**Background**

Police and army bomb disposal teams need a tracked robot that approaches, inspects and carries away suspect objects while its operator stays at a distance. The teams own their robots, repair them in their own workshops, and may work far from any supplier. Many jobs are indoors, in passages only 1 m wide.

**Goals**

- Lift 22 kg with its middle 800 mm ahead of the tracks, on level ground.
- Hold 10 kg with its middle 700 mm beyond either track, without moving the tracks.
- Grip 155 mm artillery shells round the body, and pipes down to 40 mm.
- Keep both pose and grip if power fails.
- Drive at 6 km/h, climb a 25° bank with 22 kg, and cross 150 mm kerbs.
- Work for four hours on one charge, with cameras and communications on throughout.
- Obey its operator from 125 m away, even where radio is jammed or forbidden.
- Let one person change the battery with hand tools.

**Constraints**

- Mass without load: 100 kg, so that four people can lift it.
- Pass unloaded through a doorway 750 mm wide; length when parked at most 1,250 mm.
- Rain, mud, dust, and hosing down after use.
- 100 robots a year, at a cost to the maker of at most €30,000 each.
- The maker is a sheet-metal and machining shop with its own welders. Moulds and other dedicated forming tools may cost €15,000 in all.

**Design reasoning**

## What 22 kg does to a 100 kg vehicle

The arm decides the vehicle. Its links come to an estimated 26 kg: upper arm 8, forearm 9, hand 5, gripper 3, camera 1. Stretched level, they load the shoulder with about 155 N m. The load adds 22 × 9.81 × 1.137 m = 245 N m, so the shoulder needs 400 N m.

With the rest of the mass midway between the axles, the centre of mass lies (22 × 1.365 + 26 × 0.834) / 137 = 0.38 m ahead of that middle. The front axle is at 0.27 m, so the robot would tip on its tracks alone.

- **Longer tracks.** A front axle at 0.43 m lengthens the ground contact from 540 to 700 mm. A skid turn, estimated at 52 N m a side, would then take 52 × 700/540 = 67 N m, more than the drive's rated 65.
- **Folding legs with rollers (chosen).** They bear 0.63 m ahead, 0.25 m beyond the centre of mass, and lift about 290 mm for kerbs.

Tipped onto both rollers, robot and load put 137 × 9.81 / 2 = 670 N on each. The actuator then holds 2 × 670 × 316/106 = 4.0 kN; it is rated to hold 5 kN.

## Reaching sideways in a passage

With its legs down the robot is 1,110 mm long, so it can't turn across a 1 m passage. A turret turns the arm 90° each way instead. Stowed straight and level, the arm would make the robot at least 1.6 m long; we fold the upper arm back and the forearm forward over it.

From turret axis to grip centre the arm measures 67 + 440 + 345 + 17 + 335 = 1,204 mm. That is 933 mm ahead of the tracks, or 874 mm beyond one at the side.

## Joints that hold without power

Planetary or strain-wave gears waste less power, but hold a load only by a brake. A single-start worm of module 3 and 35 mm pitch diameter has a lead angle of 4.9° and resists back-driving; the motor brakes back it up. It passes only 46%, so the motors are larger. The cost aim favours using this same worm, with its bearings and cap, in four joints.

| Axis | Need | Drive | Rated / peak |
|---|---|---|---|
| Turret | 75 N m, full reach on a 10° cross slope | 90 W, 36 × 48:1 | 120 / 180 N m |
| Shoulder | 400 N m | 250 W, 81 × 33:1 | 420 / 600 N m |
| Elbow | 210 N m | 200 W, 91 × 30:1 | 260 / 400 N m |
| Wrist | 89 N m | 90 W, 111 × 25:1 | 120 / 200 N m |
| Roll | 22 N m, load 100 mm off centre | 60 W, 28 × 50:1 | 40 / 70 N m |
| Each track | 52 N m, skid turn | 900 W, 10 × 3:1 | 65 / 130 N m |

The shoulder wheel's teeth carry 420 / 0.0495 = 8.5 kN. With the worm's side forces and the arm's weight, the more heavily loaded of the two 40 × 62 × 12 bearings takes an estimated 5.2 kN. The upper tube, 101.6 × 76.2 mm, sees about 17 MPa where its ends are milled to a 2.7 mm wall.

A 40 W motor and M12 screw close the jaws with an estimated 640 N at each pad. At a rubber friction of 0.5 that holds 640 N along a shell, against its weight of 216 N. The screw locks itself.

## Belts over ordinary tyres

Toothed drive wheels can't slip, but they need special wheels and a belt of exact pitch. We run a ribbed belt over bought 300 × 100 pneumatic tyres, which a workshop can replace anywhere. At 450 N in each run and a friction of 0.5, half a turn of wrap passes 590 N; rated torque asks 65 / 0.15 = 433 N. The peak of 130 N m asks 867 N and would slip, as may wet mud. So the track driver's limit must come down to 590 × 0.15 = 88 N m; if trials in mud give less than the 52 N m of a skid turn, the belt needs more tension, or toothed drive wheels after all.

The wheels turn at 117 rpm, which gives 1.83 m/s.

## What the shop can make

A hull milled from solid would start as 344 × 680 × 256 mm, about 160 kg of aluminium. Cost decides for folded and welded sheet. The tooling money goes to the belt's mould; gear cases are milled, since casting tools would compete for the same sum.

| Pieces | Material | Process |
|---|---|---|
| Belly, hull sides, ribs, shelf | 5052, 3 to 8 mm | laser, folding, welding |
| Deck, lid, cheeks, legs | 6061 plate | laser, then drilling or milling |
| Gear cases, roll housing, boxes | 6061 | milling |
| Covers, hubs, rims, axle housings | 6061 | turning |
| Arm tubes, mast | 6061 tube | sawing; arm tubes' ends milled, mast welded |
| Joint and wheel shafts | 42CrMo4 | turning, milling; bearing journals ground |
| Jaws | 7075 | milling |
| Jaw bushes, nut | phosphor bronze | turning, milling |
| Belt | natural rubber on bought aramid carcass | moulding |
| Camera shells, grease pan | PA12 | nylon powder printing |

Motors, worm sets, bearings, seals, tyres, rollers, actuator, battery and the electronics other than the controller board are bought. The worm sets are cut to order.

## Power, signals and water

The battery holds 25.2 V × 45 Ah = 1,130 Wh. Four hours at the 12 V converter's full 100 W take 400 Wh, leaving about 700 for the drives. Power for the drives passes a 150 A fuse and two contactors in series; the stop button drops both.

Copper line would be heavier than fibre. The reel takes 150 m of 1.4 mm fibre, 294 cm³ as wound, on a drum with room for 313.

The arm harness rises through a notch in the side of the turret's 80 mm bore, and passes the pitch joints in side loops with sealed plugs and glands. A slip ring lets the gripper turn endlessly. The leg actuator lies in a drained tunnel outside the sealed hull. Spacer rings set the lid gasket's squeeze from 3 to 2 mm.

## Building and mending it

1. Weld, drill and paint the hull; fit front housing, actuator and legs.
2. Fit electrics, axles, track motors and chains, then rollers, wheels and belts.
3. Build the gear cases of shoulder, elbow and wrist on the bench: far bearings, shaft and wheel, cover, seals, worm, motor.
4. Lower deck, turret and shoulder as one unit; plug in, then add battery and lid.
5. Add arm, hand, camera and mast.

For a new belt, let the tyres down and slide the front axle back. Belts and worm sets are made to order, so a team far from suppliers must carry both as spares; repair in its own workshop has yet to be tried. For the battery, raise the arm, undo eight lid and two strap screws, unplug radio and battery, and lift out 9 kg.

To part the elbow for lifting, hold the forearm, pull the harness plug on the left of the upper arm, undo the eight screws at that arm's end, draw off the elbow's cheeks sideways and lift the forearm away. Undone so often, the screws would wear out threads cut in aluminium, so they run in stainless steel inserts, 15 mm long. They get fresh threadlocker each time.

## Check against the brief

| Target | Verdict |
|---|---|
| 22 kg, 800 mm ahead | Calculated reach 933 mm with legs down; shoulder margin only 5%, to be tested |
| 10 kg, 700 mm beyond a track | Reach 874 mm; with 11 kg the centre of mass is at (11 × 1.204 + 17.5) / 126 = 0.244 m, belt edge at 0.33; to be tested |
| 155 mm shells, 40 mm pipes | Met: pads open to about 200 mm; the padded tips close to under 30 mm |
| Hold without power | Worms, brakes and jaw screw; to be tested under vibration |
| 6 km/h | Met by calculation: 6.6 |
| 25° bank, loaded | 137 × 9.81 × sin 25° × 0.15 / 2 = 43 N m a side before rolling losses; grip to be tested |
| 150 mm kerbs | To be tested |
| Four hours | To be tested |
| 125 m without radio | 150 m of fibre; reel and link to be tested |
| Battery change by one person | To be tested; the lid carries mast and reel. Still open for a flat or failed pack, see below |
| 100 kg | Missed: estimate just under 115. Everything beyond the elbow comes off for lifting, which leaves an estimated 115 − 18 = 97 kg, to be weighed; if the buyer won't accept two lifts, 15 kg must come out |
| 750 mm doorway | Met: 660 |
| 1,250 mm length | Met: 1,110 with legs down, at most about 1,160 as they lift |
| Rain, mud, dust and hosing | To be tested |
| €30,000; €15,000 tooling | Not costed; shared worms, sheet hull and a single mould serve them, but bought parts, shop hours and the mould must be priced before release |

Trade-offs and open points:

- Full load at full reach is allowed only within 20° of straight ahead. The controller enforces this, and keeps the legs down whenever the arm is out.
- Carrying 22 kg with the legs lifted, the robot tips forward at an estimated 25°, so they may lift for a kerb only while the nose is less than 10° down. The controller enforces this as well.
- A filled 43 kg shell is outside the rating. Whether the teams must carry one is to be asked of the buyer, since that takes a stronger arm. The controller is to weigh each load by the shoulder motor's current just off the ground, and refuse to raise more than 22 kg, which isn't in the model yet; how exactly it can weigh through a worm is to be tested before release.
- A shell held crosswise is about 820 mm long, and won't pass the doorway that way.
- With a flat battery, the arm must be raised on the charging lead before the pack comes out. To spare the team this, the controller, once programmed for it, warns the operator at 10% of the charge, 113 Wh: driving 125 m home at the track motors' full 1,800 W takes 34, and raising the arm far less. A pack run flat all the same, or a failed one, still needs the lead. Either the shoulder gets a hand drive with a brake release, or the buyer must agree to the lead beside the hand tools.
- The gear maker must confirm the worm sets, and motor lengths await a supplier.
- The fibre reel is smaller and lighter than is usual for its fittings. If none can be bought in this size, the lid must make room for a larger one, and the robot's mass grows with it.

The model doesn't yet have room in the lid for a larger reel.

design.py (build123d, millimetres) builds the pieces and their assembly, and ends with product, the parts list, where each made piece names the folder of its shop programs. Its other words: bodies: what moves as one, the first standing still; joins: how the copies of a body hold; joints: a tree, each at 0 in the pose drawn; stops: copies that meet at the end of a range; loops: pins that close a linkage; couples: gears, screws, belts and cables; cables: drawn only; order: each copy with the way it comes from, and how far; show: about six seconds of the product at work; yearly: how many are made in a year; spec: the ratings, loads, sizes and flows of such a product; drives: what moves each axis; tools: tool points with their payload; tolerances: datums, sizes and fits that matter, by piece. Part 1 of 5:

FILE: design.py
"""Tracked bomb disposal robot: two belts, turret, folding arm, gripper, cameras and mast."""
from collections import namedtuple
from contextlib import contextmanager
from itertools import accumulate
from math import acos, atan2, cos, degrees, hypot, pi, radians, sin, sqrt, tan

from build123d import *

# x runs to the robot's left, y to the rear, z up; the origin lies on the floor midway between the axles.

# ---------------------------------------------------------------- Sizes: running gear
TRACK_X, TRACK_W = 270, 120                     # middle and width of a belt
TYRE_R, TYRE_W, BELT_T, RIB_H, RIBS = 150, 100, 6, 6, 60      # 4.00-4 tyres, 300 x 100: they fill the width between the belt's lugs
AXLE_Y, AXLE_Z = 270, TYRE_R + BELT_T + RIB_H
CARCASS_W, CARCASS_T = 96, 2.5
LUGS, LUG_H, LUG_T, LUG_ROOT, LUG_TIP = 20, 52, 10, 44, 28    # the tips leave the mould room for 3 degrees between the rows
RIM_D, BEAD_D, RIM_W, RIM_WEB, WHEEL_PCD = 127, 101.6, 37, 4, 66     # 4 inch split rim
SHAFT_D, HOUSING_PCD, SLIDE_T = 25, 82, 12
SLIDE_BACK, SLIDE_L, SLIDE_W, SLIDE_TRAVEL = 50, 130, 110, 28        # tensions the belt on tyres of 292 to 310 mm
SLIDE_BOLTS = [(u, v) for u in (57, 103) for v in (-40, 40)]
TENSION_Y, TENSION_HOLES, TENSION_X = -106, 15, 8
CHAIN_PITCH, SMALL_TEETH, LARGE_TEETH, CHAIN_CENTRES, CHAIN_X = 9.525, 12, 36, 138, 154   # ISO 606 06B
MOTOR_RISE = {1: 8, -1: 62}                     # the left motor lies low, the right one high
MOTOR_PCD, PILLAR_L, PINION_KEY, PINION_SET = 100, 40, (3, 35), -12
SPROCKET_HUB, PINION_HUB = (-45, 5), (-26, 10)  # from the teeth; the keys' flanks bear 47 and 51 MPa at rated torque, twice that at the peak
VALVE_D, VALVE_R, VALVE_Z, CLINCH_D = 8.5, 41, 14, 10.5
ROLLER_D, ROLLER_Y, CARRIER_T, CARRIER_GAP = 80, 57, 5, 62
GUIDE, GUIDE_RAMP, GUIDE_SEAT, GUIDE_SCREWS = (176, 30, 12), (20, 7), 5.5, [(-28, 0), (28, 0)]     # 2 mm from each row of lugs
ROLLER_Z = RIB_H + BELT_T + ROLLER_D / 2
CARRIER_BOLTS = [(0, 120), (55, 175)]

# ---------------------------------------------------------------- Sizes: hull
HULL_X, SIDE_T, BELLY_T, BEND_R = 172, 5, 3, 5
INNER_X = HULL_X - SIDE_T
FRONT_Y, DECK_END, WALL_Z, PLATE_T = -280, 300, 342, 8
REAR_Y, FLOOR_Z, SLOPE_Z = 400, 86, (236, 311)
BELLY = [(FRONT_Y, WALL_Z), (FRONT_Y, FLOOR_Z), (REAR_Y, FLOOR_Z), (REAR_Y, SLOPE_Z[0]), (DECK_END, SLOPE_Z[1]), (DECK_END, WALL_Z)]
FRAME_Z = WALL_Z + PLATE_T
DECK_Z = FRAME_Z + PLATE_T
SEAM_Y, LID_T, GASKET_T, GASKET_GAP, RAIL_X = -56, 5, 3, 2, 153            # spacer rings set the gap: the foam is squeezed by a third
LID_Z = FRAME_Z + GASKET_GAP + LID_T
DECK_SCREWS = [(s * RAIL_X, y) for s in (-1, 1) for y in (-260, -198, -136, -74)]
LID_SCREWS = [(s * RAIL_X, y) for s in (-1, 1) for y in (-35, 70, 175, 280)]
OPENING = (142, -266, 287)                      # half width, front and rear of the frame's opening
SWITCH_AT, VENT_AT, EYE_Y, EYE_HOLES = (-126, -250), (95, -5), -250, (298, 330)
RADIO_AT, RADIO_BOX, RADIO_SCREWS = (0, 40), (140, 120, 46), [(x, y) for x in (-62, 62) for y in (-52, 52)]
SPOOL_AT, SPOOL_D, SPOOL_Z, SPOOL_HOLES = (0, 172), 90, 55, 26
FIBRE_D, WINDING_D, WINDING_X = 1.4, 80, (-48, 30)                   # 150 m take 294 cm3 wound; over its 36 mm core the drum holds 313
SHEAVE_D, SHEAVE_AT = 16, (-18, 53, 20)
POST_Y, POST_W, POST_Z, POST_HOLES = 79, 28, (290, 368), (304, 330)
SIDE_BOX, BOX_GLAND, SIDE_SOCKET = (104, 60, 54), (-14, 19), (-22, 0)
SIDE_GLAND = (110, 328)                         # high enough for its lead to turn up clear of the belt's edge
RIB_DEPTH, SIDE_RIB_Y = 22, 27
TRAY_T, TRAY_AT, TRAY = 6, (-91, -160), (100, 196)
SHELF_Y, SHELF_Z, SHELF_T, SHELF_TONGUE = (94, 146), 245, 5, (54, 44)
BATTERY, BATTERY_AT, BATTERY_PLUG = (180, 120, 205), (-34, 26), ((-70, -10), (22, 46), 26)
STRAP_HOLE, BATTERY_PAD, PAD_GAP, PILLAR_D = 100, (160, 30, 6), 4, 12         # the foam is squeezed by a third
TUNNEL_X, TUNNEL_END, TUNNEL_Z, TUNNEL_LEAD = (-34, 72), -52, 163, (42, -70)
BOOM_X, BOOM_Y, BOOM_H, BOOM_W, BOOM_T, BOOM_R, EYELET_Z = -100, (245, 450), 45, 24, 4, 6, 33
REAR_PANEL_Z, REAR_SOCKET_X, STOP_X = 190, 70, 70

# ---------------------------------------------------------------- Sizes: front and outrigger
FRONT_T, FRONT_Z, FRONT_SCREWS = 24, (258, 364), [(x, z) for x in (-150, 150) for z in (272, 328)]
LAMP_X, LAMP_Z, LAMP_D, LAMP_L, LAMP_FLANGE, LAMP_PCD, BEZEL_PCD, LENS_D = 88, 311, 76, 27, 96, 84, 62, 50
BROW_T, BROW_OUT, BROW_POCKET, BROW_SCREWS = 2, 4, 19, [(x, FRONT_T / 2) for x in range(-150, 151, 60)]
SILL_SCREWS, PLAQUE, PLAQUE_Z, PLAQUE_SCREWS = [(x, FRONT_Z[0] + 5) for x in (-45, -15, 15, 45)], (44, 24, 2), 347, [(-16, 0), (16, 0)]
DRIVE_CAMERA, DRIVE_CAMERA_Z, DRIVE_CAMERA_HOLES = (50, 56, 45), 301, 23
PIVOT_Y, PIVOT_Z, PIVOT_D, LEG_X, LEG_T, HINGE_T = -316, 222, 14, 147, 15, 16
CRANK_AT, EYE_D, FORK_GAP, FORK_W = (14, -106), 10, 24, 40
ANCHOR_L, ANCHOR_T, ANCHOR_HOLES = 26, 14, 17
STROKE, TOUCH_DOWN = (-19, 81), -3              # the rollers go from 45 below the tracks to 290 above, and meet level ground here
ACTUATOR_Z, ACTUATOR_L = PIVOT_Z + CRANK_AT[1], TUNNEL_END - ANCHOR_L - PIVOT_Y - CRANK_AT[0]
HEEL = FRONT_Y - PIVOT_Y
HINGE_X, HINGE_HOLES = (-LEG_X + 1 + HINGE_T / 2, 0, LEG_X - 1 - HINGE_T / 2), 10
TUBE_AT, TUBE_D, COLLAR_L, BAR_AT, BAR_D = (-16, -66), 72, 14, (-77, -92), 16      # from the pivot
TIP_AT, TIP_D, TIP_W = (-316, -187), 52, 20

# ---------------------------------------------------------------- Sizes: arm
SHOULDER_Y, SHOULDER_Z, UPPER_L, UPPER_RISE = -228, 431, 440, 18
FORE_L, WRIST_DROP, HAND_S, ROLL_TURN, GRIP_S = 345, 2.5, 17, 6.4, 335
CASE_X, COVER_X, CHEEK_X, CHEEK_T = 50, 42, 50.8, 12
JOINT_D, JOINT_BEARING, BEARING_X, SEAL_D, END_HEX = 40, (40, 62, 12), 33, 47, 34
UPPER_TUBE, FORE_TUBE = (101.6, 76.2, 3.175), (100, 50, 3)
PLUG_L, PLUG_FLANGE, PLUG_HOLES, PLUG_PITCH = 48, 2.5, (11, 36), 16
PLUG_INSERT = (12, 15, 33)                      # thread inserts: outside, length, and inner end from the tube's middle
SKIM, SEAT_R, SEAT_PLAY = 0.5, 8.5, 0.1         # the tubes' ends are milled out past the extrusion's tolerance
CAP_FACE, BLEND, BUTT_Y, SPIGOT_Y = 53, 11, 66, 96
FOOT_Y, FOOT_T, FOOT_Z, FOOT_SCREWS = 64, 16, (-48, 158), [(-16, -36), (16, -36), (-28, 146), (28, 146)]
FOOT_PINS = [(0, z) for _, z in FOOT_SCREWS[::2]]
PLATE_GAP = 1                                   # the shoulder's cheeks and hub caps turn so far above the turret plate
HARNESS_R, HARNESS_S = 43, (84, 140)
MOUNT, MOUNT_SEAT, MOUNT_SCREWS, FIN_H, FIN_GAPS = (30, 56, 26), 13, [(0, -14), (0, 14)], 8, (-14, 0, 14)
JUNCTION, JUNCTION_FLOOR, JUNCTION_AT, JUNCTION_GLANDS = (68, 116, 32), 2.5, (0, 18), {20: -14, 16: 16}     # under the forearm; each gland's thread and place
RAIL_AT, RAIL_HOLES = (39, 0), (-64, -32, 0, 32, 64)

# Worm gearing. Worm: module, pitch diameter, half thread, collar, bearing from the middle, bearing, tail, hexagon socket, cap.
Worm = namedtuple("Worm", "module d half collar seat bearing tail socket cap pcd screw")
ARM_WORM = Worm(3, 35, 23, 26, 33, (20, 42, 15), 60, 12, 46, 52, 4)
ROLL_WORM = Worm(1.5, 18, 13, 14, 26, (10, 30, 9), 44, 6, 34, 37, 3)     # 7200 B: the peak thrust of 1.9 kN counts as 0.7 kN against a static rating of 3.3
Mesh = namedtuple("Mesh", "worm teeth face offset")
TURRET_MESH, SHOULDER_MESH, ARM_MESH = Mesh(ARM_WORM, 48, 18, 0), Mesh(ARM_WORM, 33, 28, 0), Mesh(ARM_WORM, 30, 28, 18)
WRIST_MESH, ROLL_MESH = Mesh(ARM_WORM, 25, 20, 22), Mesh(ROLL_WORM, 50, 12, 0)
BACKLASH, WHEEL_HEX, SHIM = 0.2, 41, 0.5        # the shim is chosen to set the worm's bearings
CHEEK_PLAY, HEX_PLAY = 0.06, 0.15               # across a hexagon's flats: in a broached cheek, and in a bought wheel, worm or gearhead
FLAT_BAND = 0.02                                # the flats for the cheeks are finished in one pass and gauged to this, plus or minus
ABUTMENT, CAGE_ROOM = 3, 3                      # floor, shim and cap bear on so much of a worm bearing's outer ring, and stand back so far from the rest
JOINT_RELIEF = (57, 1)                          # a joint bearing's shoulder meets only its outer ring
PRESS = 0.01                                    # a bearing's journal is k5 and its seat M7; with both tight it has C3 play
JOURNAL_D, JOINT_SEAT = JOINT_D + PRESS, JOINT_BEARING[1] - PRESS
# A pitch joint: its gearing, barrel radius, wheel room, start of the link's tube, half width of a cheek's end, hub cap.
Joint = namedtuple("Joint", "mesh r room start end cap")
SHOULDER, ARM, WRIST = Joint(SHOULDER_MESH, 64, 110, 112, 36, 21), Joint(ARM_MESH, 60, 101, 107, 27, 5), Joint(WRIST_MESH, 55, 87, 121, 27, 5)
TUBE_SCREWS = {j: [(x, y) for x in (far, 22) for y in (74, 88)] for j, far in ((ARM, -22), (WRIST, -37))}
LEDGE_END = {ARM: 10, WRIST: -2}                # the ledge beside the cover ends square here, 2 mm thick
ENCODER_PCD = 76
# Gearmotor: diameter; lengths of gearhead, motor and tail (brake, encoder, driver); the tail's diameter; flange, screw circle, screw, shaft length
Motor = namedtuple("Motor", "d stack tail flange pcd screw shaft")
TURRET_MOTOR, SHOULDER_MOTOR = Motor(42, (56, 50, 42), 30, 43, 50, 4, 19), Motor(52, (78, 80, 38), 42, 54, 64, 5, 19)
ARM_MOTOR, WRIST_MOTOR = Motor(42, (68, 78, 62), 30, 43, 50, 4, 51), Motor(36, (58, 70, 58), 24, 40, 45, 4, 51)
ROLL_MOTOR, JAW_MOTOR = Motor(32, (36, 52, 42), 28, 34, 39, 3, 15.8), (32, 85)
FACING_MOTOR = {ARM: WRIST_MOTOR, WRIST: ARM_MOTOR}                  # in the forearm each motor's tail lies in a bore of the other joint's case
RING, RING_PCD, TURRET_D, TURRET_BORE, SPACER_L = (101.6, 196.85, 22.2), (115.8, 177.8), 230, 80, 27   # XU080149
REGISTER_D, REGISTER, TURRET_SEAL = RING[1] + 0.07, 1, (140, 152, 6)     # the recess in the deck that centres the slewing ring; the wiper over it
BOX_SCREWS, HEAD_SCREWS = [(122, y) for y in (-36, -6, 24, 52)], [(-122, y) for y in (-10, 10)]
BOX_POCKET, BOX_PINS, PAN_SCREWS = 17, [(122, y) for y in (-21, 38)], [(x, y) for x in (71, 115) for y in (-22, 33)]

# ---------------------------------------------------------------- Sizes: hand and gripper (z runs outward, from HAND_S beyond the wrist axis)
HAND_Z, HAND_Y, ROLL_Z, ROLL_ROOM, ROLL_PCD = (98, 150), 68, 131, 81, 90
SPINDLE_BEARING, SPINDLE_SEATS, SPINDLE_END, NOSE_Z = (50, 65, 7), (113, 143), 100, (156, 164)
SPINDLE_D, SPINDLE_SEAT = SPINDLE_BEARING[0] + PRESS, SPINDLE_BEARING[1] - PRESS
NOSE_SCREWS = [(x, y) for x in (-10, 10) for y in (-29, 29)]
BASE_Z, BRIDGE_Z, PLATE_X, JAW_PLATE_T, BASE_HOLES, BRIDGE_HOLES = (168, 182), (240, 254), 17, 8, 40, 11
PIN_GRIP = 0.02                                 # a pin's hole is reamed so much under size
JAW_PIVOT, JAW_W, LEVER, LEVER_LEAN, LINK_L, NUT_PIN, JAW_PITCH = (54, 238), 24, 28, 9, 35, 17, 1.75
SHELL_D, PAD_T, SQUEEZE, CRADLE = 155, 5, 0.5, 22
FINGER_W, FINGER_Z, TIP_L, TIP_FLARE, TIP_PAD, PALM = 44, 292, 30, 26, (27, 44, 3), (50, 28, 3)
CAMERA_Z, LUG_Y, LUG = 205, 66, (26, 24, 28)
POST_S, POST_T, POST_H, POST_D, POST_PCD = 130, 6, 37, 32, 21
POST_SCREWS = [(x, z) for x in (-40, 40) for z in (106, 142)]

# ---------------------------------------------------------------- Sizes: pan-tilt camera and mast
PAN_TURN, PTZ_R, TILT_Z, HEAD_R, HEAD_X, SHELL_T = 12, 70, 125, 62, 44, 3
FACE_Y, ZOOM_Z, IR_Z, IR_X, SENSOR_Z = -30, -16, 33, (-22, 0, 22), 49
FACE_SCREWS = [(x, z) for x in (-36, 36) for z in (-24, 18)]
FLOOR_PCD, PAN_PCD, TILT_PCD, TILT_OUT_PCD = 124, 42, 30, 12
MAST_Y, MAST_D, MAST_TOP, FORK_Z, PRONG_D, PRONG_X, PRONG_RISE, PRONG_TOP = 278, 28, 1308, 815, 20, 105, 35, 997
MAST_WALL, FORK_R, FORK_H, FORK_EDGE, FORK_SEAT, MAST_SEAT = 2, 32, (-18, 30), 2, 8, 60
OUTLET, HARNESS_OUTLET = (20, 0, 16), (30, 0, 20)                    # the angle plugs' cable outlets
TERMINALS, TERMINALS_AT, ARM_FUSES, ARM_FUSES_AT = (30, 64, 22), (-13, -11), (24, 20, 24), (8, 38)     # with their plugs and fuses in
HAND_TERMINALS, HAND_TERMINALS_Z = (51, 22, 18), 133
SMALL_DRIVER, JAW_DRIVER_AT, JAW_LEADS, PAN_DRIVER_AT = (56, 24, 14), (0, 55), [(-12, 55), (12, 55)], (40, 0, 90)
HEAD_UNIT, HEAD_UNIT_Z, HEAD_SEAT_Y = (40, 28, 14), 23, 30
FOOT, FOOT_POCKET, FOOT_HOLES, FOOT_SETS = (80, 44, 90), 39, [(x, y) for x in (-29, 29) for y in (-11, 11)], (45, 75)

# Metric screws: pitch, clearance hole, socket key, cap head, hexagon across flats, bolt head, nut, nylon-insert nut
Thread = namedtuple("Thread", "pitch clear key head flats bolt nut lock")
M = {3: Thread(0.5, 3.4, 2.5, 5.5, 5.5, 2, 2.4, 4), 4: Thread(0.7, 4.5, 3, 7, 7, 2.8, 3.2, 5), 5: Thread(0.8, 5.5, 4, 8.5, 8, 3.5, 4.7, 6.3),
     6: Thread(1, 6.6, 5, 10, 10, 4, 5.2, 7), 8: Thread(1.25, 9, 6, 13, 13, 5.3, 6.8, 9.2), 10: Thread(1.5, 11, 8, 16, 16, 6.4, 8.4, 11.4)}
LEAST_SPARE = 1.5                               # pitches of core hole under a tap, where little metal lies behind it
DOWN, UP = (Align.CENTER, Align.CENTER, Align.MAX), (Align.CENTER, Align.CENTER, Align.MIN)
CUT = Mode.SUBTRACT


# ================================================================ Features
def polar(r, angle):
    return r * cos(radians(angle)), r * sin(radians(angle))


def circle_of(pcd, count, start=0):
    return [polar(pcd / 2, start + 360 * k / count) for k in range(count)]


def shifted(points, at):
    return [(x + at[0], y + at[1]) for x, y in points]


def facing(axis, at):
    """A plane at that coordinate, looking along the axis; points on it keep the two other coordinates in their order."""
    k = "XYZ".index(axis[1])
    normal = [(1 if axis[0] == "+" else -1) * (i == k) for i in range(3)]
    return lambda u, v: Plane([u, v][:k] + [at] + [u, v][k:], z_dir=normal).location


def outline(points, plane=Plane.XY):
    """A closed sketch through the points; a third number rounds that corner."""
    with BuildSketch() as sketch:
        with BuildLine():
            Polyline(*[p[:2] for p in points], close=True)
        make_face()
        for p in points:
            if len(p) > 2:
                fillet(sketch.vertices().sort_by_distance(p[:2])[0], p[2])
    return plane * sketch.sketch


def slab(points, plane, start, end, mode=Mode.ADD):
    extrude(outline(points, plane.offset(start)), end - start, dir=plane.z_dir, mode=mode)


def block(x, y, z, mode=Mode.ADD, r=None):
    """A box between pairs of coordinates; r rounds its upright edges."""
    slab([(x[i], y[j], r) if r else (x[i], y[j]) for i, j in ((0, 0), (1, 0), (1, 1), (0, 1))], Plane.XY, *z, mode)


def profile(*points):
    """Half a turned section from (diameter, z); a third number chamfers that corner."""
    corners, out = [Vector(p[0] / 2, p[1]) for p in points], []
    for k, p in enumerate(corners):
        near = (corners[k - 1], corners[(k + 1) % len(corners)])
        out += [p + (q - p).normalized() * points[k][2] for q in near] if len(points[k]) > 2 else [p]
    return list(dict.fromkeys((round(p.X, 4), round(p.Y, 4)) for p in out))


def ring(inner, outer, length, edge=0.5):
    return profile((inner, 0, edge), (outer, 0, edge), (outer, length, edge), (inner, length, edge))


def turn(section, mode=Mode.ADD):
    revolve(outline(section, Plane.XZ), Axis.Z, mode=mode)


def sink(face, points, *steps, mode=CUT):
    """A round hole of (diameter, depth) steps at each point of a face."""
    section = profile((0, 0), *[(p[0], -p[1], *p[2:]) for p in steps], *([(0, -steps[-1][1])] if steps[-1][0] else []))
    tool = Solid.revolve(outline(section, Plane.XZ).face(), 360, Axis.Z)
    add([face(*p) * tool for p in points], mode=mode)


def drill(face, points, d, depth):
    sink(face, points, (d, 0), (d, depth))


def boss(face, points, d, height):
    sink(face, points, (d, 0), (d, -height), mode=Mode.ADD)


def tap(face, points, m, depth, spare=2):
    """A blind thread, with the core hole so many spare pitches deeper and the drill's point."""
    core, floor = m - M[m].pitch, depth + spare * M[m].pitch
    sink(face, points, (m, 0), (m, depth), (core, depth), (core, floor), (0, floor + core / 2 * tan(radians(20))))


def ream(face, points, d, depth):
    """A blind dowel hole, with the drill's hole a little deeper."""
    core, floor = round(d - 0.3, 1), depth + 1.5
    sink(face, points, (d, 0), (d, depth), (core, depth), (core, floor), (0, floor + core / 2 * tan(radians(20))))


def countersink(face, points, m, depth):
    sink(face, points, (2.24 * m, 0), (M[m].clear, (2.24 * m - M[m].clear) / 2), (M[m].clear, depth))


def seat(face, at, d, depth, start=0):
    """A bore with a lead-in."""
    sink(face, [at], (d + 1, 0), *([(d + 1, start)] if start else []), (d, start + 0.5), (d, depth))


def hexagon(flats):
    return circle_of(flats / cos(pi / 6), 6)


def cut_hexagon(flats, z0, z1, play=HEX_PLAY):
    """Six flats on a shaft, to slide into a hexagon of that size."""
    extrude(outline(hexagon(2 * flats), Plane.XY.offset(z0)) - outline(hexagon(flats - play), Plane.XY.offset(z0)), z1 - z0, dir=(0, 0, 1), mode=CUT)


def keyway(d, w, depth, z0, z1):
    """DIN 6885 keyway on the +x side of a shaft."""
    extrude(Plane((d / 2 - depth, 0, (z0 + z1) / 2), x_dir=(0, 0, 1), z_dir=(1, 0, 0)) * slot_sketch(z1 - z0, w), depth + 1, mode=CUT)


def slot_sketch(length, width):
    with BuildSketch() as sketch:
        SlotOverall(length, width)
    return sketch.sketch


def round_hull(*circles):
    """The belt round circles (x, y, r) that are given anticlockwise, as a sketch."""
    spans = []
    for a, b in zip(circles, circles[1:] + circles[:1]):
        way = degrees(atan2(b[1] - a[1], b[0] - a[0]) - acos((a[2] - b[2]) / hypot(b[0] - a[0], b[1] - a[1])))
        spans.append((way, Vector(a[:2]) + Vector(polar(a[2], way)), Vector(b[:2]) + Vector(polar(b[2], way))))
    with BuildSketch() as sketch:
        with BuildLine():
            for c, (came, _, start), (way, end, far) in zip(circles, spans[-1:] + spans[:-1], spans):
                if c[2]:
                    ThreePointArc(start, Vector(c[:2]) + Vector(polar(c[2], came + (way - came) % 360 / 2)), end)
                Line(end, far)
        make_face()
    return sketch.sketch


def folded(corners, t, r):
    """The section of a bent strip; the corners run along its right-hand face."""
    ways = [(Vector(b) - Vector(a)).normalized() for a, b in zip(corners, corners[1:])]
    right, left = [], []
    for p, a, b in zip(corners, ways[:1] + ways, ways + ways[-1:]):
        across = Vector(-a.Y - b.Y, a.X + b.X) * (t / (1 + a.dot(b)))
        bend = a.cross(b).Z
        right.append((*p, r + t * (bend > 0)) if bend else p)
        left.append((p[0] + across.X, p[1] + across.Y, *([r + t * (bend < 0)] if bend else [])))
    return right + left[::-1]


def four_corners(corner):
    """An outline that is symmetric about both axes, from the rounded points of its first quarter."""
    return [(i * u, j * v, r) for i, j in ((1, 1), (-1, 1), (-1, -1), (1, -1)) for u, v, r in corner[::i * j]]


def centres(mesh):
    return (mesh.worm.d + mesh.worm.module * mesh.teeth) / 2


def turned(section):
    with BuildPart() as part:
        turn(section)
    return part.part


TURRET_Y = SHOULDER_Y + centres(SHOULDER_MESH)


# ================================================================ Hull
def motor_centre(side):
    run, rise = polar(CHAIN_CENTRES, MOTOR_RISE[side])
    return AXLE_Y - run, AXLE_Z + rise


def motor_holes(side):
    return shifted(circle_of(MOTOR_PCD, 4, -MOTOR_RISE[side]), motor_centre(side))


def slide_holes(y):
    return [(y + u, AXLE_Z + v) for u, v in SLIDE_BOLTS]


def spot(x, y, angle=0):
    return Pos(x, y) * Rot(0, 0, angle)


def unit_holes(size, at=(0, 0)):
    """The holes in the tabs of a box that stands on that spot."""
    return [tuple((spot(*at) * Pos(s * (size[0] / 2 + 6), 0)).position)[:2] for s in (-1, 1)]


# Bought boxes with a tab at each end (length, width, height) and their places
TRACK_DRIVER, ARM_DRIVER, CONTACTOR, FUSE, CONVERTER, RADIO = (140, 100, 30), (62, 38, 24), (48, 44, 52), (56, 30, 28), (70, 50, 22), (70, 84, 26)
TILT_SENSOR, PRECHARGE, FUSE_BLOCK = (40, 30, 20), (56, 20, 26), (62, 50, 30)
TRACK_DRIVER_AT, BOARD_AT, BOARD, BOARD_RISE = (58, 262), (108, -135), (56, 130, 1.6), 8
ON_TRAY = {"Arm driver": (ARM_DRIVER, [(0, 62), (0, 18)]), "Tilt sensor": (TILT_SENSOR, [(0, -22)]), "Converter": (CONVERTER, [(0, -70)])}
ON_SHELF = {"Fuse": (FUSE, [(-97, -11)]), "Precharge relay": (PRECHARGE, [(-97, 15)]), "Contactor": (CONTACTOR, [(-30, 9, 90), (22, 9, 90)]), "Fuse block": (FUSE_BLOCK, [(95, 0)])}
BOARD_HOLES = [(i * (BOARD[0] / 2 - 4), j * (BOARD[1] / 2 - 4)) for i in (-1, 1) for j in (-1, 1)]
BOARD_PLUGS = {"supply": (-22, -51), "right lamp": (-22, -41), "contactors": (-22, -25.5), "drive camera": (-22, -8.5), "drivers": (-22, 4.5), "bus": (-22, 24), "tracks": (-22, 43.5),
               "left lamp": (22, -51), "radio": (22, -31.5), "accessory": (22, -12), "stop": (22, -2.5), "tilt sensor": (22, 9.5), "rear camera": (22, 24), "service": (22, 43)}
TRAY_HOLES = [(x, y) for x in (-42, 42) for y in (-22, 89)]
TRAY_SCREWS, DRIVER_SCREWS = shifted(TRAY_HOLES, TRAY_AT), unit_holes(TRACK_DRIVER, TRACK_DRIVER_AT)
TENSION_SCREWS = [(TENSION_Y, AXLE_Z + s * TENSION_HOLES) for s in (-1, 1)]
HINGE_SCREWS = [(x, PIVOT_Z + s * HINGE_HOLES) for x in HINGE_X for s in (-1, 1)]
ANCHOR_SCREWS = [(0, s * ANCHOR_HOLES) for s in (-1, 1)]
TUNNEL = [(TUNNEL_X[1], FLOOR_Z + BELLY_T), (TUNNEL_X[1], TUNNEL_Z), (TUNNEL_X[0], TUNNEL_Z), (TUNNEL_X[0], FLOOR_Z + BELLY_T)]
TUNNEL_L = TUNNEL_END - FRONT_Y - BELLY_T
FRONT_LEADS, LEAD_D = [(-LAMP_X, LAMP_Z), (LAMP_X, LAMP_Z), (0, DRIVE_CAMERA_Z)], 14
SEAM_SCREWS = [(x, SEAM_Y - 12) for x in (-120, -70, 70, 120)]
STRAP_SCREWS, BOOM_SCREWS = [(s * STRAP_HOLE, 0) for s in (-1, 1)], [(0, 267), (0, 282)]
SLOPE = Plane((STOP_X, (REAR_Y + DECK_END) / 2, sum(SLOPE_Z) / 2), x_dir=(1, 0, 0), z_dir=(0, SLOPE_Z[1] - SLOPE_Z[0], REAR_Y - DECK_END)).location


def make_hull_side(side):
    """Drawn flat: x is the robot's y, y its z."""
    with BuildPart() as part:
        slab(folded(BELLY, BELLY_T, BEND_R)[:len(BELLY)], Plane.XY, 0, SIDE_T)
        top = facing("+Z", SIDE_T)
        drill(top, [(AXLE_Y, AXLE_Z)], 40, SIDE_T)                                       # drive shaft
        drill(top, slide_holes(-AXLE_Y) + slide_holes(AXLE_Y), CLINCH_D, SIDE_T)         # M8 clinch nuts
        drill(top, CARRIER_BOLTS, M[10].clear, SIDE_T)
        drill(top, motor_holes(side) + TENSION_SCREWS + [(EYE_Y, z) for z in EYE_HOLES], M[6].clear, SIDE_T)
        if side > 0:
            drill(top, [(POST_Y, z) for z in POST_HOLES], M[6].clear, SIDE_T)
            drill(top, [SIDE_GLAND], 12, SIDE_T)                                         # M12 x 1.5 gland
    return part.part


def tunnel_mouth():
    (x0, x1), z0, z1 = TUNNEL_X, FLOOR_Z + 17, TUNNEL_Z - 6
    return outline([(x0 + 5, z0, 4), (x1 - 5, z0, 4), (x1 - 5, z1, 4), (x0 + 5, z1, 4)], Plane.XZ.offset(-FRONT_Y))


def make_belly():
    with BuildPart() as part:
        slab(folded(BELLY, BELLY_T, BEND_R), Plane.YZ, -INNER_X, INNER_X)
        front, rear, floor = facing("-Y", FRONT_Y), facing("+Y", REAR_Y), facing("-Z", FLOOR_Z)
        drill(front, HINGE_SCREWS + FRONT_SCREWS, M[6].clear, BELLY_T)
        drill(front, FRONT_LEADS, LEAD_D, BELLY_T)
        drill(front, SILL_SCREWS, M[4].clear, BELLY_T)
        extrude(tunnel_mouth(), BELLY_T, dir=(0, 1, 0), mode=CUT)
        drill(floor, [(sum(TUNNEL_X) / 2, y) for y in (FRONT_Y + 25, TUNNEL_END - 10)], 10, BELLY_T)     # the tunnel's drains
        drill(floor, TRAY_SCREWS + shifted(STRAP_SCREWS, BATTERY_AT), M[6].clear, BELLY_T)
        drill(floor, shifted(BOARD_HOLES, BOARD_AT), M[3].clear, BELLY_T)
        drill(floor, DRIVER_SCREWS, M[4].clear, BELLY_T)
        drill(rear, [(x, REAR_PANEL_Z) for x in (-REAR_SOCKET_X, 0, REAR_SOCKET_X)], 22.3, BELLY_T)    # 22 mm panel devices
        drill(lambda u, v: SLOPE, [(0, 0)], 22.3, BELLY_T)
    return part.part


def make_rib(length):
    """Stands on edge inside a wall, behind the outrigger's blocks or the road rollers' carrier"""
    with BuildPart() as part:
        block((0, length), (0, RIB_DEPTH), (0, PLATE_T))
    return part.part


def make_front_rib():
    return make_rib(2 * INNER_X)


def make_side_rib():
    return make_rib(WALL_Z - FLOOR_Z - BELLY_T)


def make_tunnel():
    """Keeps the outrigger's actuator outside the sealed hull"""
    with BuildPart() as part:
        slab(folded(TUNNEL, BELLY_T, BEND_R), Plane.XZ, -TUNNEL_L / 2, TUNNEL_L / 2)
        fillet(part.edges().group_by(Axis.Z)[0].group_by(Axis.Y)[0], BEND_R)             # they lie in the belly's bend
        drill(facing("+Z", TUNNEL_Z), shifted([TUNNEL_LEAD], (0, TUNNEL_L / 2 - TUNNEL_END)), LEAD_D, BELLY_T)
    return part.part


def make_tunnel_end():
    """Takes the actuator's pull. Drawn flat from its axis"""
    with BuildPart() as part:
        block((TUNNEL_X[0] - 4.5, TUNNEL_X[1] + 4.5), (FLOOR_Z + BELLY_T - ACTUATOR_Z, TUNNEL_Z + 4.5 - ACTUATOR_Z), (0, PLATE_T))
        drill(facing("+Z", PLATE_T), ANCHOR_SCREWS, M[6].clear, PLATE_T)
    return part.part


def tab_holes(units):
    return [p for size, spots in units.values() for at in spots for p in unit_holes(size, at)]


def make_shelf():
    """Braces the walls, and holds fuses and contactors where a hand reaches them under the lid"""
    with BuildPart() as part:
        Box(2 * INNER_X, SHELF_Y[1] - SHELF_Y[0], SHELF_T, align=UP)
        block((-SHELF_TONGUE[0], SHELF_TONGUE[0]), (0, SHELF_TONGUE[1]), (0, SHELF_T), r=5)
        drill(facing("+Z", SHELF_T), tab_holes(ON_SHELF), 4, SHELF_T)
    return part.part


def make_top_frame():
    with BuildPart() as part:
        block((-HULL_X, HULL_X), (FRONT_Y, DECK_END), (0, PLATE_T))
        block((-OPENING[0], OPENING[0]), OPENING[1:], (0, PLATE_T), CUT, 8)
        drill(facing("+Z", PLATE_T), DECK_SCREWS + LID_SCREWS, 6, PLATE_T)
    return part.part


def make_deck():
    with BuildPart() as part:
        block((-HULL_X, HULL_X), (FRONT_Y + 0.5, SEAM_Y), (0, PLATE_T), r=3)
        top = facing("+Z", PLATE_T)
        drill(top, [(0, TURRET_Y)], TURRET_SEAL[1], PLATE_T)
        drill(facing("-Z", 0), [(0, TURRET_Y)], REGISTER_D, REGISTER)
        drill(top, shifted(BOX_PINS, (0, TURRET_Y)), 8 - PIN_GRIP, PLATE_T)
        drill(top, [SWITCH_AT], 22.3, PLATE_T)
        drill(top, DECK_SCREWS, M[6].clear, PLATE_T)
        countersink(top, shifted(circle_of(RING_PCD[1], 8, 22.5) + BOX_SCREWS + HEAD_SCREWS, (0, TURRET_Y)), 6, PLATE_T)
        countersink(top, SEAM_SCREWS, 5, PLATE_T)
    return part.part


def make_seam_bar():
    """Lies under the deck's rear edge, and carries the front of the lid's gasket"""
    with BuildPart() as part:
        block((0.3 - OPENING[0], OPENING[0] - 0.3), (SEAM_Y - 24, SEAM_Y + 14), (0, PLATE_T), r=2)
        top = facing("+Z", PLATE_T)
        drill(top, [(0, TURRET_Y)], RING[1] + 3, PLATE_T)
        drill(top, SEAM_SCREWS, 5, PLATE_T)
    return part.part


SPOOL_SCREWS = shifted([(0, -SPOOL_HOLES), (0, SPOOL_HOLES)], SPOOL_AT)
RADIO_LEAD, COAX_LEAD = (56, 60), (-56, 60)
LID_POCKET, LID_POCKETS = 2.5, [((-138, -76), (-38, 225)), ((-31, 31), (-38, 130)), ((76, 138), (16, 225))]     # from below, clear of the gasket
LID_LEADS = [RADIO_LEAD, COAX_LEAD, (0, MAST_Y), SPOOL_AT]


def make_lid():
    with BuildPart() as part:
        block((-HULL_X, HULL_X), (SEAM_Y + 1, DECK_END), (0, LID_T), r=3)
        top, under = facing("+Z", LID_T), facing("-Z", 0)
        drill(top, LID_SCREWS + SPOOL_SCREWS, M[6].clear, LID_T)
        drill(top, shifted(RADIO_SCREWS, RADIO_AT), M[5].clear, LID_T)
        drill(top, unit_holes(RADIO, RADIO_AT), 4, LID_T)
        drill(top, LID_LEADS, LEAD_D, LID_T)
        drill(top, [VENT_AT], 12, LID_T)
        for x, y in LID_POCKETS:
            block(x, y, (0, LID_POCKET), CUT, 12)
        countersink(under, shifted(FOOT_HOLES, (0, MAST_Y)) + shifted(BOOM_SCREWS, (BOOM_X, 0)), 6, LID_T)
    return part.part


def make_lid_gasket():
    with BuildPart() as part:
        block((-HULL_X, HULL_X), (SEAM_Y + 1, DECK_END), (0, GASKET_T), r=3)
        block((-OPENING[0], OPENING[0]), (SEAM_Y + 12, OPENING[2]), (0, GASKET_T), CUT, 8)
        drill(facing("+Z", GASKET_T), LID_SCREWS, 12.5, GASKET_T)
    return part.part


def make_tray():
    """Carries the electrics, and leads their heat into the floor"""
    with BuildPart() as part:
        block((-TRAY[0] / 2, TRAY[0] / 2), (-TRAY[1] / 2, TRAY[1] / 2), (0, TRAY_T), r=5)
        top = facing("+Z", TRAY_T)
        drill(top, TRAY_HOLES, 6, TRAY_T)
        drill(top, tab_holes(ON_TRAY), 4, TRAY_T)
    return part.part


def make_controller_board():
    with BuildPart() as part:
        Box(*BOARD, align=UP)
        drill(facing("+Z", BOARD[2]), BOARD_HOLES, 3.2, BOARD[2])
    return part.part


STRAP_X, BATTERY_PILLAR_L = STRAP_HOLE + 7.5, BATTERY[2] + PAD_GAP - PLATE_T
BOOM = [(BOOM_Y[0], BOOM_H), (BOOM_Y[0], 0), (BOOM_Y[1], 0), (BOOM_Y[1], BOOM_H)]


def make_battery_frame():
    """Stops the battery's foot on all four sides"""
    x, y = BATTERY[0] / 2 + 0.5, BATTERY[1] / 2 + 0.5
    with BuildPart() as part:
        block((-STRAP_X, STRAP_X), (-y - 5.5, y + 5.5), (0, PLATE_T), r=12)
        block((-x, x), (-y, y), (0, PLATE_T), CUT)
        drill(facing("+Z", PLATE_T), STRAP_SCREWS, M[6].clear, PLATE_T)
    return part.part


def make_battery_pillar():
    return make_rod(PILLAR_D, BATTERY_PILLAR_L / 2, 6)


def make_battery_strap():
    with BuildPart() as part:
        block((-STRAP_X, STRAP_X), (-BATTERY_PAD[1] / 2, BATTERY_PAD[1] / 2), (0, PLATE_T), r=8)
        drill(facing("+Z", PLATE_T), STRAP_SCREWS, M[6].clear, PLATE_T)
    return part.part


def make_battery_pad():
    return make_slab(BATTERY_PAD)


def make_tether_boom():
    """Leads the fibre past the mast, and lets it fall behind the tracks"""
    with BuildPart() as part:
        slab(folded(BOOM, BOOM_T, BOOM_R), Plane.YZ, -BOOM_W / 2, BOOM_W / 2)
        drill(facing("-Z", 0), BOOM_SCREWS, M[6].clear, BOOM_T)
        for face, y in zip(("-Y", "+Y"), BOOM_Y):
            drill(facing(face, y), [(0, EYELET_Z)], 10, BOOM_T)
    return part.part


def make_radio_box():
    x, y, h = RADIO_BOX[0] / 2, RADIO_BOX[1] / 2, RADIO_BOX[2]
    with BuildPart() as part:
        block((-x, x), (-y, y), (0, h), r=8)
        chamfer(part.edges().group_by(Axis.Z)[-1], 2)
        a, b = x - 15, y - 15                   # the pocket leaves a post in each corner
        slab(four_corners([(x - 3, b, 6.5), (a, b, 4), (a, y - 3, 6.5)]), Plane.XY, 0, h - 3, CUT)
        tap(facing("-Z", 0), RADIO_SCREWS, 5, 13)
    return part.part


POST_TOP_SCREWS = [(0, -7), (0, 7)]
SIDE_LID_SCREWS = [(x, 0) for x in (-SIDE_BOX[0] / 2 + 4, SIDE_BOX[0] / 2 - 4)]
BOX_ON_POST = (-SIDE_BOX[0] / 2 + POST_W / 2 + 4, -SIDE_BOX[1] / 2 + POST_W / 2 + 4)


def make_side_post():
    with BuildPart() as part:
        block((-POST_W / 2, POST_W / 2), (-POST_W / 2, POST_W / 2), POST_Z, r=3)
        tap(facing("-X", -POST_W / 2), [(0, z) for z in POST_HOLES], 6, 14)
        tap(facing("+Z", POST_Z[1]), POST_TOP_SCREWS, 5, 14)
    return part.part


def make_side_box():
    x, y, h = SIDE_BOX[0] / 2, SIDE_BOX[1] / 2, SIDE_BOX[2]
    with BuildPart() as part:
        block((-x, x), (-y, y), (0, h), r=3)
        block((-x + 8, x - 8), (-y + 3, y - 3), (4, h), CUT, 7)
        drill(facing("+Z", 4), shifted(POST_TOP_SCREWS, BOX_ON_POST), M[5].clear, 4)
        drill(facing("+Z", 4), [BOX_GLAND], 12, 4)                                       # M12 x 1.5 gland
        tap(facing("+Z", h), SIDE_LID_SCREWS, 4, 10)
    return part.part


def make_side_lid():
    x, y = SIDE_BOX[0] / 2, SIDE_BOX[1] / 2
    with BuildPart() as part:
        block((-x - 2, x + 6), (-y, y + 4), (0, 4), r=3)
        drill(facing("+Z", 4), SIDE_LID_SCREWS, M[4].clear, 4)
        drill(facing("+Z", 4), [SIDE_SOCKET], 12, 4)
    return part.part


def make_towing_eye():
    """Drawn flat: x stands out from the hull, y is the robot's z."""
    with BuildPart() as part:
        low, high = EYE_HOLES[0] - 8, EYE_HOLES[1] + 12
        slab([(0, low), (34, low, 12), (34, high, 12), (0, high)], Plane.XY, -6, 6)
        drill(facing("+Z", 6), [(18, sum(EYE_HOLES) / 2)], 15, 12)
        tap(facing("-X", 0), [(z, 0) for z in EYE_HOLES], 6, 13)
    return part.part


# ================================================================ Front housing, lamps and drive camera (z looks forward, y up)
LAMPS_AT = [(s * LAMP_X, LAMP_Z) for s in (-1, 1)]
LAMP_SCREWS = circle_of(LAMP_PCD, 8, 22.5)
DRIVE_CAMERA_SCREWS = [(0, s * DRIVE_CAMERA_HOLES) for s in (-1, 1)]


def make_front_housing():
    with BuildPart() as part:
        block((-INNER_X, INNER_X), FRONT_Z, (0, FRONT_T), r=6)
        chamfer(part.edges().group_by(Axis.Z)[-1], 2)
        middle = Plane((0, (FRONT_Z[0] + 10 + WALL_Z) / 2, 0))                           # the hull's wall closes the hollow all round
        slab(four_corners([(INNER_X - 5, 15, 12), (142, 15, 5), (142, WALL_Z - middle.origin.Y, 12)]), middle, 0, FRONT_T - 5, CUT)
        for (x0, _), (x1, _) in zip(BROW_SCREWS, BROW_SCREWS[1:]):                       # pockets under the brow
            extrude(Plane.XZ.offset(-FRONT_Z[1]) * Pos((x0 + x1) / 2, 7.5) * slot_sketch(x1 - x0 - 9, 9), BROW_POCKET, mode=CUT)
        front = facing("+Z", FRONT_T)
        drill(front, FRONT_LEADS, LEAD_D, 5)
        drill(front, shifted(DRIVE_CAMERA_SCREWS, (0, DRIVE_CAMERA_Z)) + SILL_SCREWS, M[4].clear, FRONT_T)
        tap(front, [p for at in LAMPS_AT for p in shifted(LAMP_SCREWS, at)] + shifted(PLAQUE_SCREWS, (0, PLAQUE_Z)), 3, 7)
        tap(facing("+Y", FRONT_Z[1]), BROW_SCREWS, 4, 9.5)
        tap(facing("-Z", 0), FRONT_SCREWS, 6, 15)
    return part.part


def make_brow():
    """Sheds rain ahead of the housing. Drawn flat: y runs to the rear."""
    with BuildPart() as part:
        block((-INNER_X, INNER_X), (-FRONT_T - BROW_OUT, 0), (0, BROW_T), r=3)
        drill(facing("+Z", BROW_T), [(x, -z) for x, z in BROW_SCREWS], M[4].clear, BROW_T)
    return part.part


def make_front_plaque():
    x, y, t = PLAQUE[0] / 2, PLAQUE[1] / 2, PLAQUE[2]
    with BuildPart() as part:
        block((-x, x), (-y, y), (0, t), r=2)
        drill(facing("+Z", t), PLAQUE_SCREWS, M[3].clear, t)
    return part.part


LAMP_BACK = (68, 5)                             # a recess for the lead
LAMP_BODY = profile((14, LAMP_BACK[1]), LAMP_BACK, (LAMP_BACK[0], 0), (LAMP_FLANGE, 0, 0.5), (LAMP_FLANGE, 7, 3), (LAMP_D, 7), (LAMP_D, LAMP_L, 0.5),
                    (LENS_D + 0.6, LAMP_L), (LENS_D + 0.6, LAMP_L - 5), (40, LAMP_L - 5), (40, 8), (14, 8))
BEZEL = profile((44, 0), (LAMP_D, 0), (LAMP_D, 4, 1.5), (44, 4, 1.5))


def make_lamp_body():
    with BuildPart() as part:
        turn(LAMP_BODY)
        drill(facing("-Z", 0), LAMP_SCREWS, M[3].clear, 7)
        tap(facing("+Z", LAMP_L), circle_of(BEZEL_PCD, 4), 3, 8)
    return part.part


def make_lamp_bezel():
    with BuildPart() as part:
        turn(BEZEL)
        drill(facing("+Z", 4), circle_of(BEZEL_PCD, 4), M[3].clear, 4)
    return part.part


def make_lamp_lens():
    with BuildPart() as part:
        Cylinder(LENS_D / 2, 3, align=UP)
    return part.part


def make_drive_camera_case():
    w, h, length = DRIVE_CAMERA
    with BuildPart() as part:
        block((-w / 2, w / 2), (-h / 2, h / 2), (0, length), r=3)
        chamfer(part.edges().group_by(Axis.Z)[-1], 1)
        back = facing("-Z", 0)
        drill(back, [(0, 0)], 34, length - 5)
        drill(back, [(0, 0)], 22, length)
        tap(back, DRIVE_CAMERA_SCREWS, 4, 9)
    return part.part


# ================================================================ Outrigger (drawn flat from the pivot: x is the robot's y, y its z)
TUBE_BOLTS = circle_of(44, 4, 45)

def make_outrigger_leg():
    with BuildPart() as part:
        slab([(-4, 29), (-98, -59, 200), (-170, -103, 300), (-253, -145, 300), (-339, -174, 16), (-326, -211, 16), (-196, -168, 200),
              (-108, -145, 200), (-30, -127, 60), (12, -113, 12), (21, -64, 60), (19, 16, 8)], Plane.XY, 0, LEG_T)
        slab([(-99, -76, 5), (-221, -150, 4), (-85, -123, 6)], Plane.XY, 0, LEG_T, CUT)
        top = facing("+Z", LEG_T)
        drill(top, [(0, 0)], PIVOT_D, LEG_T)
        drill(top, shifted(TUBE_BOLTS, TUBE_AT) + [TIP_AT], M[8].clear, LEG_T)
        drill(top, [BAR_AT], M[6].clear, LEG_T)
    return part.part


def make_hinge_block():
    with BuildPart() as part:
        extrude(round_hull((HEEL, -17, 0), (HEEL, 17, 0), (0, 0, 13)), HINGE_T / 2, both=True)
        top = facing("+Z", HINGE_T / 2)
        drill(top, [(0, 0)], PIVOT_D, HINGE_T)
        tap(facing("+X", HEEL), [(s * HINGE_HOLES, 0) for s in (-1, 1)], 6, 15)
    return part.part


def make_crank_lug():
    """Two of them, welded under the cross tube, take the actuator's eye"""
    with BuildPart() as part:
        with BuildSketch():
            add(round_hull(*[(*p, 0) for p in shifted([polar(TUBE_D / 2 + 6, -10), (0, 0), polar(TUBE_D / 2 + 6, -110)], TUBE_AT)], (*CRANK_AT, 13)))
            with Locations(TUBE_AT):
                Circle(TUBE_D / 2, mode=CUT)
            with Locations(CRANK_AT):
                Circle(EYE_D / 2 + 0.1, mode=CUT)
        extrude(amount=PLATE_T)
    return part.part


def anchor_outline():
    half = [(0, ANCHOR_HOLES + 6), (-ANCHOR_T, ANCHOR_HOLES + 6), (-ANCHOR_T, 11, 5.5), (-ANCHOR_L - 11, 11, 8)]
    return outline(half + [(p[0], -p[1], *p[2:]) for p in half[::-1]])


def make_actuator_anchor():
    """A fork on the tunnel's end"""
    with BuildPart() as part:
        extrude(anchor_outline(), FORK_W / 2, both=True)
        block((-2 * ANCHOR_L, -ANCHOR_T), (-30, 30), (-FORK_GAP / 2, FORK_GAP / 2), CUT)
        drill(facing("+Z", FORK_W / 2), [(-ANCHOR_L, 0)], EYE_D, FORK_W)
        drill(facing("+X", 0), [p[::-1] for p in ANCHOR_SCREWS], 6, ANCHOR_T)
    return part.part


PIVOT_L, CROSS_TUBE_L = LEG_X + LEG_T, 2 * (LEG_X - COLLAR_L)
PIVOT_ROD = profile((0, -PIVOT_L), (PIVOT_D - 0.06, -PIVOT_L, 0.7), (PIVOT_D - 0.06, PIVOT_L, 0.7), (0, PIVOT_L))
TUBE_PLUG = profile((30, 0, 0.5), (TUBE_D + 2, 0, 1), (TUBE_D + 2, COLLAR_L, 1), (TUBE_D - 6.3, COLLAR_L), (TUBE_D - 6.3, COLLAR_L + 4, 1), (30, COLLAR_L + 4, 0.5))


def make_rod(d, half, m):
    with BuildPart() as part:
        Cylinder(d / 2, 2 * half)
        tap(facing("+Z", half), [(0, 0)], m, 16)
        tap(facing("-Z", -half), [(0, 0)], m, 16)
    return part.part


def make_pivot_rod():
    with BuildPart() as part:
        turn(PIVOT_ROD)
        tap(facing("+Z", PIVOT_L), [(0, 0)], 6, 14)
        tap(facing("-Z", -PIVOT_L), [(0, 0)], 6, 14)
    return part.part


def make_cross_bar():
    return make_rod(BAR_D, LEG_X, 6)


def make_tube(d, wall, length):
    return turned([(d / 2 - wall, 0), (d / 2, 0), (d / 2, length), (d / 2 - wall, length)])


# ================================================================ Running gear (z runs outward along the axle from the hull's side)
BELT_L = 4 * AXLE_Y + 2 * pi * TYRE_R


def on_belt(s):
    """A place on the belt's inner face, s along it; its y looks outward."""
    half, s = divmod(s % BELT_L, BELT_L / 2)
    straight = min(s, 2 * AXLE_Y)
    return Rot(0, 0, 180 * half) * Pos(AXLE_Y - straight, 0) * Rot(0, 0, degrees((s - straight) / TYRE_R)) * Pos(0, TYRE_R)


def belt_room():
    return slot_sketch(2 * (AXLE_Y + TYRE_R), 2 * TYRE_R)


def lug_outline():
    return outline([(-LUG_ROOT / 2, 2), (-LUG_TIP / 2, -LUG_H, 6), (LUG_TIP / 2, -LUG_H, 6), (LUG_ROOT / 2, 2)])


def lug_places(side):
    """The two rows of guide lugs stand half a pitch apart, so that the belt leaves a two-part mould"""
    return [on_belt((k + (side < 0) / 2) * BELT_L / LUGS + 20) for k in range(LUGS)]


def lug_rows():
    lug, room = lug_outline(), belt_room()
    return {side: [(place * lug & room).face() for place in lug_places(side)] for side in (1, -1)}


def make_belt_carcass():
    """Its aramid cords carry the track's 450 N of tension, and stretch 0.2% under it"""
    with BuildPart() as part:
        with BuildSketch():
            SlotCenterToCenter(2 * AXLE_Y, 2 * (TYRE_R + CARCASS_T))
            SlotCenterToCenter(2 * AXLE_Y, 2 * TYRE_R, mode=CUT)
        extrude(amount=CARCASS_W / 2, both=True)
    return part.part


def make_track_belt():
    """Tread, edges and lugs, pressed and vulcanised onto the carcass."""
    rib = outline([(-12, BELT_T - 1), (12, BELT_T - 1), (9.5, BELT_T + RIB_H), (-9.5, BELT_T + RIB_H)])
    with BuildPart() as part:
        with BuildSketch():
            SlotCenterToCenter(2 * AXLE_Y, 2 * (TYRE_R + BELT_T))
            add([on_belt(k * BELT_L / RIBS + 20) * rib for k in range(RIBS)])
            SlotCenterToCenter(2 * AXLE_Y, 2 * TYRE_R, mode=CUT)
        extrude(amount=TRACK_W / 2, both=True)
        with BuildSketch():
            SlotCenterToCenter(2 * AXLE_Y, 2 * (TYRE_R + CARCASS_T))
        extrude(amount=CARCASS_W / 2, both=True, mode=CUT)
        add([Solid.extrude(Pos(0, 0, side * TRACK_W / 2) * lug, (0, 0, -side * LUG_T)) for side, row in lug_rows().items() for lug in row])
    return part.part


WHEEL_Z = TRACK_X - HULL_X
AXLE_SEATS, AXLE_BEARING = (SLIDE_T, SLIDE_T + 37), (25, 52, 15)         # 6205
HUB_Z, SHAFT_END = AXLE_SEATS[1] + AXLE_BEARING[2], WHEEL_Z + 20
SPROCKET_Z = tuple(CHAIN_X + z - HULL_X for z in SPROCKET_HUB)
RIM = profile((40.1, 0), (BEAD_D, 0, 1), (BEAD_D, RIM_W - RIM_WEB), (RIM_D, RIM_W - RIM_WEB, 1), (RIM_D, RIM_W, 1.5), (BEAD_D - 6, RIM_W, 2),
              (BEAD_D - 9, RIM_WEB), (40.1, RIM_WEB))
WHEEL_HUB = profile((SHAFT_D + 0.05, HUB_Z, 0.5), (40, HUB_Z, 1), (40, WHEEL_Z - 18), (84, WHEEL_Z - 18, 1), (84, WHEEL_Z - RIM_WEB, 1),
                    (40, WHEEL_Z - RIM_WEB), (40, SHAFT_END + 1, 1), (SHAFT_D + 0.05, SHAFT_END + 1, 0.5))
AXLE_D, AXLE_SEAT = SHAFT_D + PRESS, AXLE_BEARING[1] - PRESS
AXLE_HOUSING = profile((AXLE_SEAT, SLIDE_T, 0.5), (98, SLIDE_T, 0.5), (98, SLIDE_T + 10, 1), (63, SLIDE_T + 10), (63, HUB_Z + 6, 1),
                       (SEAL_D, HUB_Z + 6), (SEAL_D, HUB_Z), (AXLE_SEAT, HUB_Z))
SPACER_GAP = AXLE_SEATS[1] - AXLE_SEATS[0] - AXLE_BEARING[2]
OUTER_SPACER, INNER_SPACER = ring(46, 51.7, SPACER_GAP, 0.3), ring(25.3, 31, SPACER_GAP, 0.3)
END_WASHER = profile((9, 0), (36, 0), (36, 5, 1.5), (9, 5))
CARRIER_CAP = profile((11, 0), (44, 0), (44, 3, 1), (11, 3))
CARRIER_PILLAR = ring(11, 24, CARRIER_GAP)
IDLER_BORE = (16, 70)                           # lightens it
IDLER_SHAFT = profile((0, 4 + IDLER_BORE[1]), (IDLER_BORE[0], 4 + IDLER_BORE[1]), (IDLER_BORE[0], 4), (32, 4, 1),
                      (32, SLIDE_T), (AXLE_D, SLIDE_T), (AXLE_D, SHAFT_END, 1), (0, SHAFT_END))
DRIVE_SHAFT = profile((0, SPROCKET_Z[0] + 1), (SHAFT_D - 0.03, SPROCKET_Z[0] + 1, 1), (SHAFT_D - 0.03, SPROCKET_Z[1]), (32, SPROCKET_Z[1], 0.5),
                      (32, SLIDE_T), (AXLE_D, SLIDE_T), (AXLE_D, SHAFT_END, 1), (0, SHAFT_END))
HUB_KEY, SPROCKET_KEY = (SHAFT_END - 39, SHAFT_END - 3), (SPROCKET_Z[0] + 3, SPROCKET_Z[1] - 2)
WHEEL_SCREWS, RIM_SCREWS = circle_of(WHEEL_PCD, 4, 45), circle_of(WHEEL_PCD, 4)      # four hold the wheel on its hub, four more the rim's halves together


def make_rim_half():
    with BuildPart() as part:
        turn(RIM)
        drill(facing("+Z", RIM_WEB), WHEEL_SCREWS, M[8].clear, RIM_WEB)
        drill(facing("+Z", RIM_WEB), RIM_SCREWS, M[6].clear, RIM_WEB)
        drill(facing("+X", BEAD_D / 2), [(0, VALVE_Z)], VALVE_D, 6)
    return part.part


def make_wheel_hub():
    with BuildPart() as part:
        turn(WHEEL_HUB)
        block((0, SHAFT_D / 2 + 3.3), (-4, 4), (HUB_Z, SHAFT_END + 1), CUT)              # DIN 6885 8 x 7
        drill(facing("+Z", WHEEL_Z - RIM_WEB), WHEEL_SCREWS, 8, 14)
        drill(facing("+Z", WHEEL_Z - RIM_WEB), RIM_SCREWS, 12.5, 14)                     # room for the rim's nuts
    return part.part


def make_axle_housing():
    with BuildPart() as part:
        turn(AXLE_HOUSING)
        drill(facing("-Z", SLIDE_T), circle_of(HOUSING_PCD, 4, 45), 6, 12)
    return part.part


def make_axle_slide():
    with BuildPart() as part:
        with BuildSketch():
            add(outline([(-SLIDE_BACK, -SLIDE_W / 2, 45), (SLIDE_L, -SLIDE_W / 2, 5), (SLIDE_L, SLIDE_W / 2, 5), (-SLIDE_BACK, SLIDE_W / 2, 45)]))
            Circle(23, mode=CUT)
            with Locations(*SLIDE_BOLTS):
                SlotCenterToCenter(SLIDE_TRAVEL, M[8].clear, mode=CUT)
            add(outline([(x, y, 8) for x, y in ((52, -25), (SLIDE_L - 12, -25), (SLIDE_L - 12, 25), (52, 25))]), mode=CUT)
        extrude(amount=SLIDE_T)
        countersink(facing("-Z", 0), circle_of(HOUSING_PCD, 4, 45), 6, SLIDE_T)
    return part.part


def make_wheel_shaft(driven):
    with BuildPart() as part:
        turn(DRIVE_SHAFT if driven else IDLER_SHAFT)
        keyway(SHAFT_D, 8, 4, *HUB_KEY)
        tap(facing("+Z", SHAFT_END), [(0, 0)], 8, 17)
        if driven:
            keyway(SHAFT_D, 8, 4, *SPROCKET_KEY)
            tap(facing("-Z", SPROCKET_Z[0] + 1), [(0, 0)], 8, 17)
    return part.part


def make_tension_block():
    with BuildPart() as part:
        block((-8, 8), (-TENSION_HOLES - 8, TENSION_HOLES + 8), (0, 17), r=2)
        drill(facing("+X", 8), [(0, TENSION_X)], 8, 16)
        drill(facing("-Z", 0), [(0, s * TENSION_HOLES) for s in (-1, 1)], 6, 17)
    return part.part


def make_carrier_plate():
    """Drawn flat: x is the robot's y, y its z."""
    low, high = CARRIER_BOLTS
    with BuildPart() as part:
        extrude(round_hull((-ROLLER_Y, ROLLER_Z, 18), (ROLLER_Y, ROLLER_Z, 18), (*high, 18), (*low, 44)), CARRIER_T)
        top = facing("+Z", CARRIER_T)
        drill(top, CARRIER_BOLTS, M[10].clear, CARRIER_T)
        drill(top, [(s * ROLLER_Y, ROLLER_Z) for s in (-1, 1)], 8.4, CARRIER_T)
        drill(top, shifted(GUIDE_SCREWS, (0, ROLLER_Z)), 4, CARRIER_T)
    return part.part


def make_belt_guide():
    """A wear strip that steers the belt's lugs past the rollers' axles, whose ends lie 4 mm and more under its face"""
    (length, height, t), (run, fall) = GUIDE, GUIDE_RAMP
    half = [(length / 2, 0), (length / 2, t - fall, 2), (length / 2 - run, t, 6)]
    with BuildPart() as part:
        slab(half + [(-p[0], *p[1:]) for p in half[::-1]], Plane.XZ, -height / 2, height / 2)
        face = facing("+Z", t)
        drill(face, [(s * ROLLER_Y, 0) for s in (-1, 1)], 18, t)
        sink(face, GUIDE_SCREWS, (9, 0), (9, t - GUIDE_SEAT), (M[4].clear, t - GUIDE_SEAT), (M[4].clear, t))
    return part.part
